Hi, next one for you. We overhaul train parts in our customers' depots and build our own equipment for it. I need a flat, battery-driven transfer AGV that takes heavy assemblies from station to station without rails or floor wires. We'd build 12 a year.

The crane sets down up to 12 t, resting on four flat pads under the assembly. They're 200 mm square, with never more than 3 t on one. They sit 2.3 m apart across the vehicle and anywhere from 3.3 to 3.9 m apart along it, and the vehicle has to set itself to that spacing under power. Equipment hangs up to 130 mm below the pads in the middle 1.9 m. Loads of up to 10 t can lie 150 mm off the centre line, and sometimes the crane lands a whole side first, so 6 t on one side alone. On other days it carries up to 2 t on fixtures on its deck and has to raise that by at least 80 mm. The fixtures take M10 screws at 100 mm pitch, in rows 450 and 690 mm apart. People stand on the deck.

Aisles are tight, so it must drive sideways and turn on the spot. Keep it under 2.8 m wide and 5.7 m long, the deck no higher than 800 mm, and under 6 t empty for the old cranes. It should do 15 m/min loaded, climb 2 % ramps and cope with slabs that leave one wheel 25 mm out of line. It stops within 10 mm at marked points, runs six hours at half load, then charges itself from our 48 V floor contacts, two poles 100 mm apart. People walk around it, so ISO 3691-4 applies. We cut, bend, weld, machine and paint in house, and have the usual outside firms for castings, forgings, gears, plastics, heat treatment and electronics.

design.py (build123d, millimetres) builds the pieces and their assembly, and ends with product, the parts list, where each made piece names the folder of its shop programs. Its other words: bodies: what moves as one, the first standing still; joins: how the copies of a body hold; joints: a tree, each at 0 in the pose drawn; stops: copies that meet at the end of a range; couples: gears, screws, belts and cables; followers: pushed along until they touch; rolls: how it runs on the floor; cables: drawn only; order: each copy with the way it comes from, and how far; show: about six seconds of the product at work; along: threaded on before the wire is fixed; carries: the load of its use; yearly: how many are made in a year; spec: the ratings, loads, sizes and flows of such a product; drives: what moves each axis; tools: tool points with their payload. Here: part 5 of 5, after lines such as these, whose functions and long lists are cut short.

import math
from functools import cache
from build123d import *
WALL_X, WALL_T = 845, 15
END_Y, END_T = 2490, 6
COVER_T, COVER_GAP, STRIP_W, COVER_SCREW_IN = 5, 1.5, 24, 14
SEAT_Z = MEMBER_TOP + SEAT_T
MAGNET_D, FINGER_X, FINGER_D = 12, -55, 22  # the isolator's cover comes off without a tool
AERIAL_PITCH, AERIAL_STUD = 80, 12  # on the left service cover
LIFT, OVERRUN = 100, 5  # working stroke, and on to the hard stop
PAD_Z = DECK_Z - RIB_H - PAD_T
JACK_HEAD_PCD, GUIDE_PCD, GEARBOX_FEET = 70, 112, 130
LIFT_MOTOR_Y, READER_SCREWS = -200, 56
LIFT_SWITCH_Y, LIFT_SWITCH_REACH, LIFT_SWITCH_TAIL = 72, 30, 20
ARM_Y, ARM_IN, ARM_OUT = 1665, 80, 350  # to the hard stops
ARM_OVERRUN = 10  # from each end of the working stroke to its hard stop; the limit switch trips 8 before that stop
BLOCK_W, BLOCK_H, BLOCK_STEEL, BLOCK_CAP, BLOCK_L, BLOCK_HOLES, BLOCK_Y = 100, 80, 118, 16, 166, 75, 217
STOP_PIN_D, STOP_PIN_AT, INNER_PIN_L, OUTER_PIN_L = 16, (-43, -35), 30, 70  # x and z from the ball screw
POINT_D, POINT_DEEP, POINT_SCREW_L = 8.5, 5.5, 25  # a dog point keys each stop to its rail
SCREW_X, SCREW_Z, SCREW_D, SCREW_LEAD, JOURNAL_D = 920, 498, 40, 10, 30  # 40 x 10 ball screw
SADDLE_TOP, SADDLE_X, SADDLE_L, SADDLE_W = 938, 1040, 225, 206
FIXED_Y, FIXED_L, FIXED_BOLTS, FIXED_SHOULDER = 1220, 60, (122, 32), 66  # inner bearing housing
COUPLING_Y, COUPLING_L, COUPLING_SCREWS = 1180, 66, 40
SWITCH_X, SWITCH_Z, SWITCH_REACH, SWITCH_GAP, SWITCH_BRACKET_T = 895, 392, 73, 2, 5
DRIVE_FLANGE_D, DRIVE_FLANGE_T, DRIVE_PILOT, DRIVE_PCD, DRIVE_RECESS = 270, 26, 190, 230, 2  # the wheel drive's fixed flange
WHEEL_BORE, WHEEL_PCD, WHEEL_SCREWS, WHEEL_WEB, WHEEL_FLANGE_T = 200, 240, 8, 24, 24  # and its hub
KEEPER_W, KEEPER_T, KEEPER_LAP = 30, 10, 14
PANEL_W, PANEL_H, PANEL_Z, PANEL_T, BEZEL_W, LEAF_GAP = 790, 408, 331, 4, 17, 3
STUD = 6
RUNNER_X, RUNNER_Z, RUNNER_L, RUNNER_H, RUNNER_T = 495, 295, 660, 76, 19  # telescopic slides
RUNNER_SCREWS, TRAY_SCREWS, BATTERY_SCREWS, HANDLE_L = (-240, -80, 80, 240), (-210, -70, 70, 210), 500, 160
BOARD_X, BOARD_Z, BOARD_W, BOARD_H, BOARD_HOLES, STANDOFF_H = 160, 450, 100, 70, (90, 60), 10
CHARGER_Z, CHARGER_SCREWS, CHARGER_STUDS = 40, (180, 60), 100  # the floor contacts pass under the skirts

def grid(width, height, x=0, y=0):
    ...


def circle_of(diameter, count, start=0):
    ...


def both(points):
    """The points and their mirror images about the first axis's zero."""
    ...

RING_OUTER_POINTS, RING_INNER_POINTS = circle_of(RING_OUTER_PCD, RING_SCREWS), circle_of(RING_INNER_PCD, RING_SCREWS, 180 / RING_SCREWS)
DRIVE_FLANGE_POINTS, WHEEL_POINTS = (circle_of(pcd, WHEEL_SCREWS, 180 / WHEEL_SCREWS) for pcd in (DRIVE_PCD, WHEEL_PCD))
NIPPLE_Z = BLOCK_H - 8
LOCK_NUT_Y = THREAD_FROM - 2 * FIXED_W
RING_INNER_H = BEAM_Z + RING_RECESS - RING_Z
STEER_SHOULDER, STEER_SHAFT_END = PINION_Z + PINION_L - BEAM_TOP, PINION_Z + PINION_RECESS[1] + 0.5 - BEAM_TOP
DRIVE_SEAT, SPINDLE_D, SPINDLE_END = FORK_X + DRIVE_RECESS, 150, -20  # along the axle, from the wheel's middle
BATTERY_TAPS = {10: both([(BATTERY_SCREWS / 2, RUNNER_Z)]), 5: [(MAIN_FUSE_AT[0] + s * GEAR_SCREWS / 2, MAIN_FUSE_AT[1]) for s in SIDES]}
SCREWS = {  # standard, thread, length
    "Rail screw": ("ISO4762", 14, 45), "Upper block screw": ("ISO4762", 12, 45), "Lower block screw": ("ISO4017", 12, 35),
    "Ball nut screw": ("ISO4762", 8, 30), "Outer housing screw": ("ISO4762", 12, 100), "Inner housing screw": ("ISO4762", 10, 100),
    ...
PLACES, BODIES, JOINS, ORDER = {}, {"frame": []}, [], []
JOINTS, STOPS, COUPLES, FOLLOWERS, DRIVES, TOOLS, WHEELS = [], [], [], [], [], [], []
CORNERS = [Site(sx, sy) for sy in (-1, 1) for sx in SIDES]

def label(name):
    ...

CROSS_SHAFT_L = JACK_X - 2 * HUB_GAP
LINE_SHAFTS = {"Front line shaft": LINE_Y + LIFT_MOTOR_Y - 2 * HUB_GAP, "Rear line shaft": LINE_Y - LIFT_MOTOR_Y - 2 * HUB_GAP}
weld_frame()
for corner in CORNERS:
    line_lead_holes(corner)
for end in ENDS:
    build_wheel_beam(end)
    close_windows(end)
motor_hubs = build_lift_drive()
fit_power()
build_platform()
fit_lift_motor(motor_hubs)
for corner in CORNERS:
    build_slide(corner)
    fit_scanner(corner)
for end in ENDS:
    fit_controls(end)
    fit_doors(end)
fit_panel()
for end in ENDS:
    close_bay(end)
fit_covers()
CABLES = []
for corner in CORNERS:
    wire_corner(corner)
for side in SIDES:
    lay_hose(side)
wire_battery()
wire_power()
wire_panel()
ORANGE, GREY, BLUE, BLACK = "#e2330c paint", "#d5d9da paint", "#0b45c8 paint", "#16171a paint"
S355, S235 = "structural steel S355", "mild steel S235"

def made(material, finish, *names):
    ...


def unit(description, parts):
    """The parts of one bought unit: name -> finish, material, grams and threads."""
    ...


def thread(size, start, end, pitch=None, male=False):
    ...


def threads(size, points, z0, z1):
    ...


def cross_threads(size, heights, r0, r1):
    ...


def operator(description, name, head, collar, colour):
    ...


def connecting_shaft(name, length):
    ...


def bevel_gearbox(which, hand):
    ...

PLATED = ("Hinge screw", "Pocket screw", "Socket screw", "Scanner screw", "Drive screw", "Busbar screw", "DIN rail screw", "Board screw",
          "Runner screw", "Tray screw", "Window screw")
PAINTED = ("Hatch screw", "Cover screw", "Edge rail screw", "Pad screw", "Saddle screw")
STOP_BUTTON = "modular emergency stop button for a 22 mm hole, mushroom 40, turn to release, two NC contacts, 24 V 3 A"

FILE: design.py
PIECES = {
    **made(S355, ORANGE, "Side wall", "Ledge", "Skirt", "Sill bottom", "Sill rib", "Corner plate", "Bulkhead", "Pivot boss", "Beam stop",
           "Cross member", "Deck beam", "Jack seat", "Gearbox seat", "Motor seat", "Battery rail", "Side cover strip", "Service cover strip",
           "Bearing pad", "Front wall", "Rear wall", "Door keeper", "Front deck", "Rear deck", "Eye boss", "Deck hatch frame",
           "Left deck hatch", "Right deck hatch", "Platform plate", "Jack hatch frame", "Motor hatch frame", "Jack hatch", "Motor hatch",
           "Cross rib", "Long rib", "Platform lip", "Platform lug", "Jack pad", "Lift dog", "Carriage", "Arm cheek", "Saddle",
           "Arm top plate", "Arm face plate", "Outer packer", "Inner packer", "Beam plate", "Rear beam plate", "Beam web", "Pivot tube",
           "Fork top", "Fork cheek", "Fork tie", "Stop lug", "Isolator bracket", "Rail seat", "Backplate seat",
           "Platform apron", "Arm riser"),
    **made(S235, ORANGE, "Belly plate", "Side cover", "Service cover", "Isolator cover", "Front door", "Rear door", "Bay pan"),
    **made("galvanised steel DX51D", "zinc steel", "Window cover"),
    **made(S235, GREY, "Bezel", "Button panel", "Screen door"),
    "Panel keeper": {"folder": "door_keeper", "material": S355, "finish": GREY},
    **made("steel DC01", BLUE, "Pocket flange", "Pocket tray"),
    **made(S235, BLACK, "Scanner bracket", "Scanner hood", "Switch bracket"),
    **made(S235, "zinc steel", "Backplate", "Stop washer", "Battery tray"),
    **made(S355, "zinc steel", "Stop sleeve", "Pinion washer"),
    **made(S355, "blackened steel", "Rail stop"),
    **made("steel C45", "blackened steel", "Outer housing", "Inner housing", "Motor bracket"),
    **made("alloy steel 42CrMo4", "steel", "Steering pinion"),
    **made("hardened shaft steel", "ground steel", "Guide post", "Pivot shaft"),
    **made("phosphor bronze", "bronze", "Pivot bush"),
    **made("aluminium 6063-T6", ORANGE, "Edge rail"),
    **made("FR4", "green plastic", "Distribution board"),

    **{label(name): {"bought": f"{standard} M{size}x{length}",
                     "finish": "zinc steel" if name in PLATED else ORANGE if name in PAINTED else "blackened steel"}
       for name, (standard, size, length) in SCREWS.items()},
    "Inner stop pin": {"bought": f"ISO2338 {STOP_PIN_D}x{INNER_PIN_L}"},
    "Outer stop pin": {"bought": f"ISO2338 {STOP_PIN_D}x{OUTER_PIN_L}"},
    "Cover magnet": {"bought": f"MAGNET {MAGNET_D}x{WALL_T - COVER_T}"},
    **unit("dog-point set screw ISO 4028, M12 x 25, 45H",
           {label("Stop dog screw"): ("blackened steel", "alloy steel", 17, thread(12, (0, 0, 0), (0, 0, 6 - POINT_SCREW_L), male=True))}),
    **unit("pack of shim rings 80 x 100, 2 thick, steel", {"Pivot shim": ("steel", "steel", 44)}),
    "Panel nut": {"bought": "ISO4032 M6"},
    **unit("weld stud M6 x 16, unplated", {"Weld stud": ("steel", "mild steel", 3.5, thread(STUD, (0, 0, -1), (0, 0, -16), male=True))}),
    **unit("swivel eye bolt M24, grade 10, 3200 kg in any direction, zinc flake coated",
           {"Eye bolt": ("chrome", "forged alloy steel", 800, thread(24, (0, 0, -36), (0, 0, 0), male=True))}),
    **unit("rubber grommet for a 90 mm hole, 90 x 78, 12 mm panel", {"Grommet": ("black rubber", "rubber EPDM", 36)}),
    **unit("rubber grommet for a 16 mm hole, 15 mm panel", {"Wall grommet": ("black rubber", "rubber EPDM", 4.5)}),
    **unit("rubber grommet for a 22 mm hole, 15 mm panel", {"Wide wall grommet": ("black rubber", "rubber EPDM", 6)}),
    **unit("rubber grommet for a 22 mm hole, 13 mm panel", {"Corner grommet": ("black rubber", "rubber EPDM", 5.5)}),

    **unit("rubber grommet for a 22 mm hole, 4 mm panel", {"Hood grommet": ("black rubber", "rubber EPDM", 3.5)}),
    **unit("inductive limit switch M12 x 1, non-flush, range 10 mm, 100 long, 24 V 10 mA, with lock nut",
           {"Limit switch": ("nickel", "brass", 60, thread(12, (0, 0, 0), (0, 0, SWITCH_REACH), 1, True))}),
    **unit("inductive limit switch M12 x 1, flush, range 4 mm, 35 long, 24 V 10 mA, with lock nut",
           {"Lift switch": ("nickel", "brass", 28, thread(12, (0, 0, 0), (0, 0, LIFT_SWITCH_REACH), 1, True))}),

    **unit("profile rail size 55, 1120 long, drilled for end stops, with two blocks of 114 kN dynamic, 148 kN static", {
        "Rail": ("ground steel", "bearing steel", 16900),
        "Guide block": ("#6b6e74 paint", "bearing steel", 3900, *threads(12, grid(BLOCK_HOLES, BLOCK_HOLES), BLOCK_H, BLOCK_H - 19)),
        "Block caps": ("#14b877 plastic", "acetal (POM)", 180),
        "Block wipers": ("#15171c plastic", "steel", 250, thread(6, (BLOCK_L / 2, 0, NIPPLE_Z), (BLOCK_L / 2 - 7, 0, NIPPLE_Z)))}),
    **unit("grease nipple M6 x 1, straight", {"Grease nipple": ("nickel", "steel", 4, thread(6, (0, 0, 0), (0, 0, -6), male=True))}),
    **unit("set of nine plugs for the counterbores of a rail, 23 mm", {"Rail plugs": ("#0d6b45 plastic", "acetal (POM)", 25)}),
    **unit("ball screw and nut 40 x 10, thread 1108 long, 52.9 kN", {
        "Ball screw": ("bright steel", "bearing steel", 10700, thread(JOURNAL_D, (0, 0, FIXED_Y + 2), (0, 0, LOCK_NUT_Y + 3), 1.5, True)),
        "Ball nut": ("#4a423d paint", "bearing steel", 1471)}),
    **unit("angular contact ball bearing 7206 B, 30 x 62 x 16, sealed, for pairing", {
        "Thrust bearing outer ring": ("ground steel", "bearing steel 100Cr6", 95),
        "Thrust bearing inner ring": ("ground steel", "bearing steel 100Cr6", 105)}),
    **unit("deep groove ball bearing 6306-2RS, 30 x 72 x 19", {
        "Support bearing outer ring": ("ground steel", "bearing steel 100Cr6", 160),
        "Support bearing inner ring": ("ground steel", "bearing steel 100Cr6", 190)}),
    **unit("external circlip DIN471 30 x 1.5", {"Circlip": ("blackened steel", "spring steel", 3.3)}),
    **unit("self-locking shaft nut KM 6, M30 x 1.5", {"Lock nut": ("steel", "steel", 43, thread(JOURNAL_D, (0, 0, 0), (0, 0, 7), 1.5))}),
    **unit("jaw coupling 56 x 66, bores 22 with keyway and 25, 60 N m", {
        "Coupling": ("aluminium", "aluminium", 330, *cross_threads(8, (-COUPLING_SCREWS / 2, COUPLING_SCREWS / 2), 14, 28))}),
    **unit("servo gearmotor 48 V 750 W, planetary 10:1; at its output 300 rpm, 22 N m, brake 24 N m; absolute encoder", {
        "Slide servo": ("#17191d paint", "aluminium", 5600), "Reducer shaft": ("steel", "steel", 300),
        "Reducer flange": ("#b9a25e paint", "aluminium", 500), "Servo bands": ("aluminium", "aluminium", 100)}),

    **unit("worm gearbox screw jack 25 kN, self-locking lead screw Tr30 x 6, 6:1, stroke 105", {
        "Jack housing": ("#39414a paint", "ductile iron", 9000),
        "Jack screw": ("steel", "steel C45", 2700, *threads(10, circle_of(JACK_HEAD_PCD, 4, 45), PAD_Z - SEAT_Z, PAD_Z - SEAT_Z - 15)),
        "Jack wheel": ("bronze", "phosphor bronze", 800), "Jack worm": ("steel", "case-hardening steel 16MnCr5", 500)}),
    # the two face each other on one line shaft, so only opposite hands raise both ends together
    **bevel_gearbox("Front", "left"),
    **bevel_gearbox("Rear", "right"),
    **unit("servo gearmotor 48 V 1000 W, bevel 4:1; at its output 375 rpm, 24 N m, brake 32 N m; absolute encoder", {
        "Lift servo": ("#17191d paint", "aluminium", 17000), "Lift servo shaft": ("steel", "steel", 470)}),
    **connecting_shaft("Cross shaft", CROSS_SHAFT_L),
    **{name: piece for shaft in LINE_SHAFTS.items() for name, piece in connecting_shaft(*shaft).items()},
    **unit("flanged plain guide bush 60 x 90 x 100, bronze with graphite plugs, 60 kN", {"Guide bush": ("bronze", "phosphor bronze", 4200)}),
    **unit("pressure-sensitive safety edge 20 x 6, 2116 long, self-adhesive, 8.2 kohm end resistor, 24 V",
           {"Safety edge": ("#e2330c rubber", "rubber EPDM", 300)}),
    **unit("contact edge 36 x 80, 4730 long, with a foot for a C rail, gives 50 after it switches, 8.2 kohm end resistor, 24 V",
           {"Contact edge": ("black rubber", "rubber EPDM", 6800)}),

    **unit("slewing ring bearing, four-point contact, 440 x 232 x 55, 108 teeth of module 4, hardened, sealed, 390 kN", {
        "Slewing gear": ("grey steel", "alloy steel 42CrMo4", 22000, *threads(12, RING_OUTER_POINTS, 0, 26)),
        "Slewing race": ("grey steel", "alloy steel 42CrMo4", 14400, *threads(12, RING_INNER_POINTS, RING_INNER_H, RING_INNER_H - 26))}),
    **unit("servo gearmotor 48 V 1000 W, bevel planetary 120:1; at its output 25 rpm, 340 N m, brake 380 N m; absolute encoder", {
        "Steering servo": ("#17191d paint", "aluminium", 14500),
        "Steering shaft": ("steel", "steel", 900, *threads(12, [(0, 0)], STEER_SHAFT_END, STEER_SHAFT_END + 28))}),
    **unit("wheel drive: servo gearmotor 48 V 1500 W, planetary 90:1 in a sealed hub on taper roller bearings, 80 kN radial; "
           "at its output 16.7 rpm, 770 N m, spring brake 1400 N m; encoder", {
        "Traction servo": ("#17191d paint", "steel", 36000, *threads(16, DRIVE_FLANGE_POINTS, DRIVE_SEAT, DRIVE_SEAT - DRIVE_FLANGE_T)),
        "Wheel hub": ("#39414a paint", "ductile iron", 21000, *threads(16, WHEEL_POINTS, WHEEL_WEB / 2, WHEEL_WEB / 2 + WHEEL_FLANGE_T))}),
    **unit("bolt-on drive wheel 400 x 180, polyurethane 92 Shore A on ductile iron, bore 200, 8 holes on 240, 6500 kg", {
        "Wheel centre": ("#39414a paint", "ductile iron", 28500), "Wheel tread": ("#c9902c plastic", "polyurethane", 7500)}),
    **unit("axle lock cylinder, plunger 50, stroke 46, holds 68 kN; hose port behind a normally closed valve 24 V 14 W; "
           "relief valve, filling point and pressure sensor 4-20 mA", {
        "Axle lock": ("#17191d paint", "steel", 4700), "Axle lock plunger": ("chrome", "steel C45", 1800)}),

    **unit("butt hinge 60 x 50, zinc die-cast, stops at 120 degrees", {
        "Hinge fixed leaf": ("nickel", "zinc", 55), "Hinge moving leaf": ("nickel", "zinc", 50)}),
    **unit("cam lock 19 x 16, cam 35, keyed alike", {
        "Cam lock barrel": ("chrome", "zinc", 26, thread(19, (0, 0, 0), (0, 0, -END_T - KEEPER_T), 1, True)),
        "Cam lock plug": ("zinc steel", "zinc", 24), "Cam lock key": ("nickel", "brass", 7),
        "Cam lock nut": ("zinc steel", "steel", 3.2, thread(19, (0, 0, 0), (0, 0, 3), 1))}),
    **unit("flush cabinet latch 38 x 92, cam 35", {
        "Latch barrel": ("chrome", "zinc", 130, thread(19, (0, 0, 0), (0, 0, -PANEL_T - KEEPER_T), 1, True)),
        "Latch plug": ("chrome", "zinc", 23), "Latch nut": ("zinc steel", "steel", 3.2, thread(19, (0, 0, 0), (0, 0, 3), 1))}),
    **unit("concealed pivot hinge, pin 6, weld-on eye, stops at 95 degrees", {
        "Pivot pin": ("zinc steel", "steel", 70), "Pivot eye": (GREY, "mild steel", 30)}),
    **operator(STOP_BUTTON, "Stop button", "head", "chrome", "#d8141c plastic"),
    **operator(STOP_BUTTON + ", yellow collar", "Panel stop button", "head", "#f0b400 plastic", "#d8141c plastic"),
    **operator("LED beacon 22 mm, green, 24 V 2 W", "Beacon", "lens", "black plastic", "#19e060 plastic"),
    **operator("selector switch 22 mm, 24 V 3 A", "Selector", "knob", "chrome", "black plastic"),
    **operator("signal lamp 22 mm, green, 24 V 0.5 W", "Run lamp", "lens", "black plastic", "#19e060 plastic"),
    **operator("signal lamp 22 mm, red, 24 V 0.5 W", "Fault lamp", "lens", "black plastic", "#a80f1e plastic"),
    **operator("push button 22 mm, green, 24 V 3 A", "Start button", "cap", "chrome", "#0b7a34 plastic"),
    **unit("Ethernet service socket, M22 panel body, with nut", {
        "Service socket": ("brass", "brass", 40, thread(22, (0, 0, 0), (0, 0, -22), 1.5, True)),
        "Socket nut": ("brass", "brass", 8, thread(22, (0, 0, 0), (0, 0, 4), 1.5))}),
    **unit("circular socket, 12 pins, square flange, with cap", {"Pendant socket": ("#77736a paint", "aluminium", 70)}),
    **unit("self-adhesive legend plate 48 x 22", {"Legend plate": ("#7d8185 plastic", "aluminium", 3)}),
    **unit("touch panel 7 inch, 24 V 6 W, Ethernet", {
        "Touch panel": ("#20262e plastic", "PC-ABS", 650), "Touch glass": ("#4d5156 plastic", "glass", 75)}),
    **unit("spring clip frame for a 7 inch touch panel", {"Touch panel clip": ("grey plastic", "PA6", 55)}),
    **unit("safety laser scanner, 270 degrees, scan data by Ethernet, 24 V 4 W", {
        "Scanner": ("#15171c plastic", "aluminium", 250),
        "Scanner window": ("#101c4a plastic", "PC", 25)}),

    **unit("lithium iron phosphate battery 51.2 V 450 Ah, with management system, protection, thermistors and a 350 A plug", {
        "Battery": ("#2d3f55 paint", "steel", 185000, *[t for size, points in BATTERY_TAPS.items() for t in threads(size, points, 0, -16)]),
        "Battery plug": ("#1d4fa8 plastic", "PC", 450)}),
    **unit("telescopic slide 76 x 19 x 660, full extension, locks in and out, 270 kg a pair", {
        "Battery runner channel": ("zinc steel", "steel", 2700, *threads(6, [(x, 0) for x in RUNNER_SCREWS], RUNNER_T, RUNNER_T - 6)),
        "Battery runner": ("zinc steel", "steel", 2600, *threads(6, [(x, 0) for x in TRAY_SCREWS], 0, RUNNER_T - 6.2))}),
    **unit("bow handle 160, tapped M6", {"Bow handle": ("aluminium", "aluminium", 60, *threads(6, both([(HANDLE_L / 2, 0)]), 0, 12))}),
    **unit("puck aerial 48 x 17, 433 MHz and 2.4 / 5 GHz, M12 stud, with nut", {
        "Aerial": ("black plastic", "ASA", 60, thread(AERIAL_STUD, (0, 0, 0), (0, 0, -16), 1, True)),
        "Aerial nut": ("nickel", "brass", 4.5, thread(AERIAL_STUD, (0, 0, 0), (0, 0, 4), 1))}),
    **unit("servo drive 48 V 50 A, 100 A peak, CANopen, safe torque off, brake output", {"Servo drive": ("#24272c paint", "aluminium", 850)}),
    **unit("battery isolator switch 60 V 400 A", {"Isolator": ("#b3201a plastic", "PA6", 650)}),
    **unit("fuse 80 V 300 A in a covered holder", {"Main fuse": ("black plastic", "PA6", 280)}),
    **unit("fuse 80 V 160 A in a covered holder", {"Charge fuse": ("black plastic", "PA6", 260)}),
    **unit("fuse 80 V 16 A in a covered holder", {"Control fuse": ("black plastic", "PA6", 150)}),
    **unit("DC contactor 100 V 300 A, coil 24 V 2 W, with mirror contact", {"Contactor": ("black plastic", "PA6", 550)}),
    **unit("precharge relay and resistor 60 V, 10 ohm 100 W, with 10 A fuse", {"Precharge unit": ("aluminium", "aluminium", 400)}),
    **unit("DC-DC converter 48 V to 24 V 20 A, 480 W, isolated, current-limited, remote on/off", {"Converter": ("aluminium", "aluminium", 1150)}),
    **unit("covered two-pole busbar 60 V 300 A, with 13 fused ways", {"Busbar": ("grey plastic", "PA6", 4200)}),
    **unit("QR code reader camera with ring light, 24 V 6 W", {
        "Code reader": ("#15171c plastic", "aluminium", 250, *threads(5, both([(READER_SCREWS / 2, 0)]), 0, -12))}),
    **unit("charging contact block, two poles, 60 V 150 A", {
        "Charging block": ("black plastic", "PA6", 1300, *threads(6, grid(*CHARGER_SCREWS), 0, -16)),
        "Charging plates": ("copper", "copper", 300)}),
    **unit("DIN rail 35 x 7.5, 400 long", {"DIN rail": ("zinc steel", "steel", 130)}),
    **unit("PLC with CANopen master, 24 V 12 W, clips on a DIN rail", {"PLC": ("#4a525c plastic", "PC-ABS", 450)}),
    **unit("safety controller, two channels, 24 V 6 W, clips on a DIN rail", {"Safety controller": ("#e8c412 plastic", "PC-ABS", 400)}),
    **unit("safety input module, 24 V 4 W, clips on a DIN rail", {"Safety IO": ("#e8c412 plastic", "PC-ABS", 420)}),
    **unit("safety output module, six outputs of 24 V 2 A and two inputs of 4-20 mA, 24 V 3 W, clips on a DIN rail",
           {"Output module": ("#e8c412 plastic", "PC-ABS", 260)}),
    **unit("row of terminal blocks 24 V 20 A, clips on a DIN rail", {"Terminal strip": ("grey plastic", "PA6", 200)}),
    **unit("AGV navigation controller, laser SLAM, 24 V 20 W, clips on a DIN rail", {"AGV controller": ("#24272c paint", "aluminium", 1200)}),
    **unit("Ethernet switch, 10 ports, with wireless client, 24 V 8 W, clips on a DIN rail", {"Ethernet switch": ("#3c4a5a paint", "aluminium", 450)}),
    **unit("radio remote receiver, 24 V 3 W, clips on a DIN rail", {"Radio receiver": ("#e8c412 plastic", "PC-ABS", 380)}),
    **unit("voice sounder, 24 V 5 W, clips on a DIN rail", {"Sounder": ("grey plastic", "ABS", 250)}),
    **unit("hexagon standoff M3 x 10, male and female", {
        "Standoff": ("brass", "brass", 2, thread(3, (0, 0, 0), (0, 0, -6), male=True), thread(3, (0, 0, STANDOFF_H), (0, 0, STANDOFF_H - 6)))}),
}
ARMS, STEERING = ([f"{site.name} {axis}" for site in CORNERS] for axis in ("arm", "steering"))

product = {
    "name": "12 t omnidirectional transfer AGV with four sliding support arms",
    "yearly": 12,
    "pieces": PIECES,
    "bodies": BODIES,
    "joins": JOINS,
    "joints": JOINTS,
    "stops": STOPS,
    "couples": COUPLES,
    "followers": FOLLOWERS,
    "drives": DRIVES,
    "tools": TOOLS,
    "rolls": {"along": [0, 1, 0], "wheels": WHEELS},
    # There is no mains on board, and neither pole of the battery is tied to the frame.
    # 51.2 V, 300 A: battery, main fuse on its face, plug, isolator, two contactors in series (the fused precharge unit bridges
    #   the second), busbar. The plug also takes a charger away from the dock.
    #   The busbar feeds 13 drives of 50 A, 100 A peak. One hybrid cable (phases, brake, encoder, earth) runs from each drive
    #   to its motor: 4 traction, 35 A, 6 mm2, 18 mm; 4 steering and 1 lift, 25 A, 4 mm2, 16 mm; 4 slide, 20 A, 2.5 mm2, 15 mm.
    # 51.2 V, 150 A: floor contacts, a contactor in each pole, charge fuse; both contacts are dead under way.
    # 24 V, 20 A: control fuse, converter, one distribution board at each end, four ways of 3 A each to controllers and terminals.
    #   Control and charge fuse share the isolator's stud of the first contactor, so both are fed while the contactors are open.
    #   The upper selector is the power switch: it turns the converter off, and so the contactors drop.
    #   Scanners, screen and code reader take their 24 V in the same cable as their signals; the drives feed the brakes.
    # Stops: 5 buttons, 4 scanners, 2 contact edges and the 2 safety edges of the lift reach the safety controller on two channels, at the rear
    #   through the safety input module. It removes torque at every drive, arms and lift too, and drops both contactors;
    #   the brakes close by their springs.
    # Outputs: a safety output module at each end, on the safety controller's bus, switches that end's two axle lock valves
    #   (0.58 A each) and two beacons, at the rear the sounder too, and reads the two locks' pressure sensors.
    # Axle locks: the valves are open only while the vehicle travels. The oil then passes along the hose of each side, front to rear.
    #   At a standstill, when it is loaded, at any stop and if a hose loses its pressure they shut, and both beams are rigid.
    #   The difference in pressure between the sides is the roll moment: over 25 kN m (12 t lying 210 off centre, or 2.2 t on one
    #   side alone) the sounder warns the crane driver, and travel and steering are barred.
    # Limit switches: lift and both ends of each slide straight to their drives; steering to the terminals at each end.
    # Lamps, lower selector, start button and pendant go to the PLC, the precharge relay to the terminals;
    #   screen, code reader, service socket and each scanner's data line go to the switch, and from there to the AGV controller.
    # Two aerials stand outside the steel: one for the switch's wireless client, one for the remote receiver.
    # CAN runs from the PLC through all drives to the battery; the safe-torque-off lines share its cable
    "cables": CABLES,
    "order": ORDER,
    "carries": [{"on": [f"Saddle-{k + 1}" for k in range(len(CORNERS))], "newtons": 117700}, {"on": ["Platform plate-1"], "newtons": 19600}],
    "show": [
        {"move": {name: ARM_OUT - ARM_OVERRUN for name in ARMS}, "seconds": 1.5},
        {"move": {"roll": -1200}, "seconds": 2},
        {"move": {name: 45 for name in STEERING}, "seconds": 0.5},
        {"move": {name: -90 for name in STEERING}, "seconds": 1},
        {"move": {"lift": LIFT}, "seconds": 1.5},
        {"move": {"lift": 0, **{name: 0 for name in ARMS + STEERING}}, "seconds": 1.5},
    ],
    "spec": {"size": [None, None, SADDLE_TOP], "grams": 4700000, "volts": 51.2, "watts": 3200, "run_hours": 6},
}
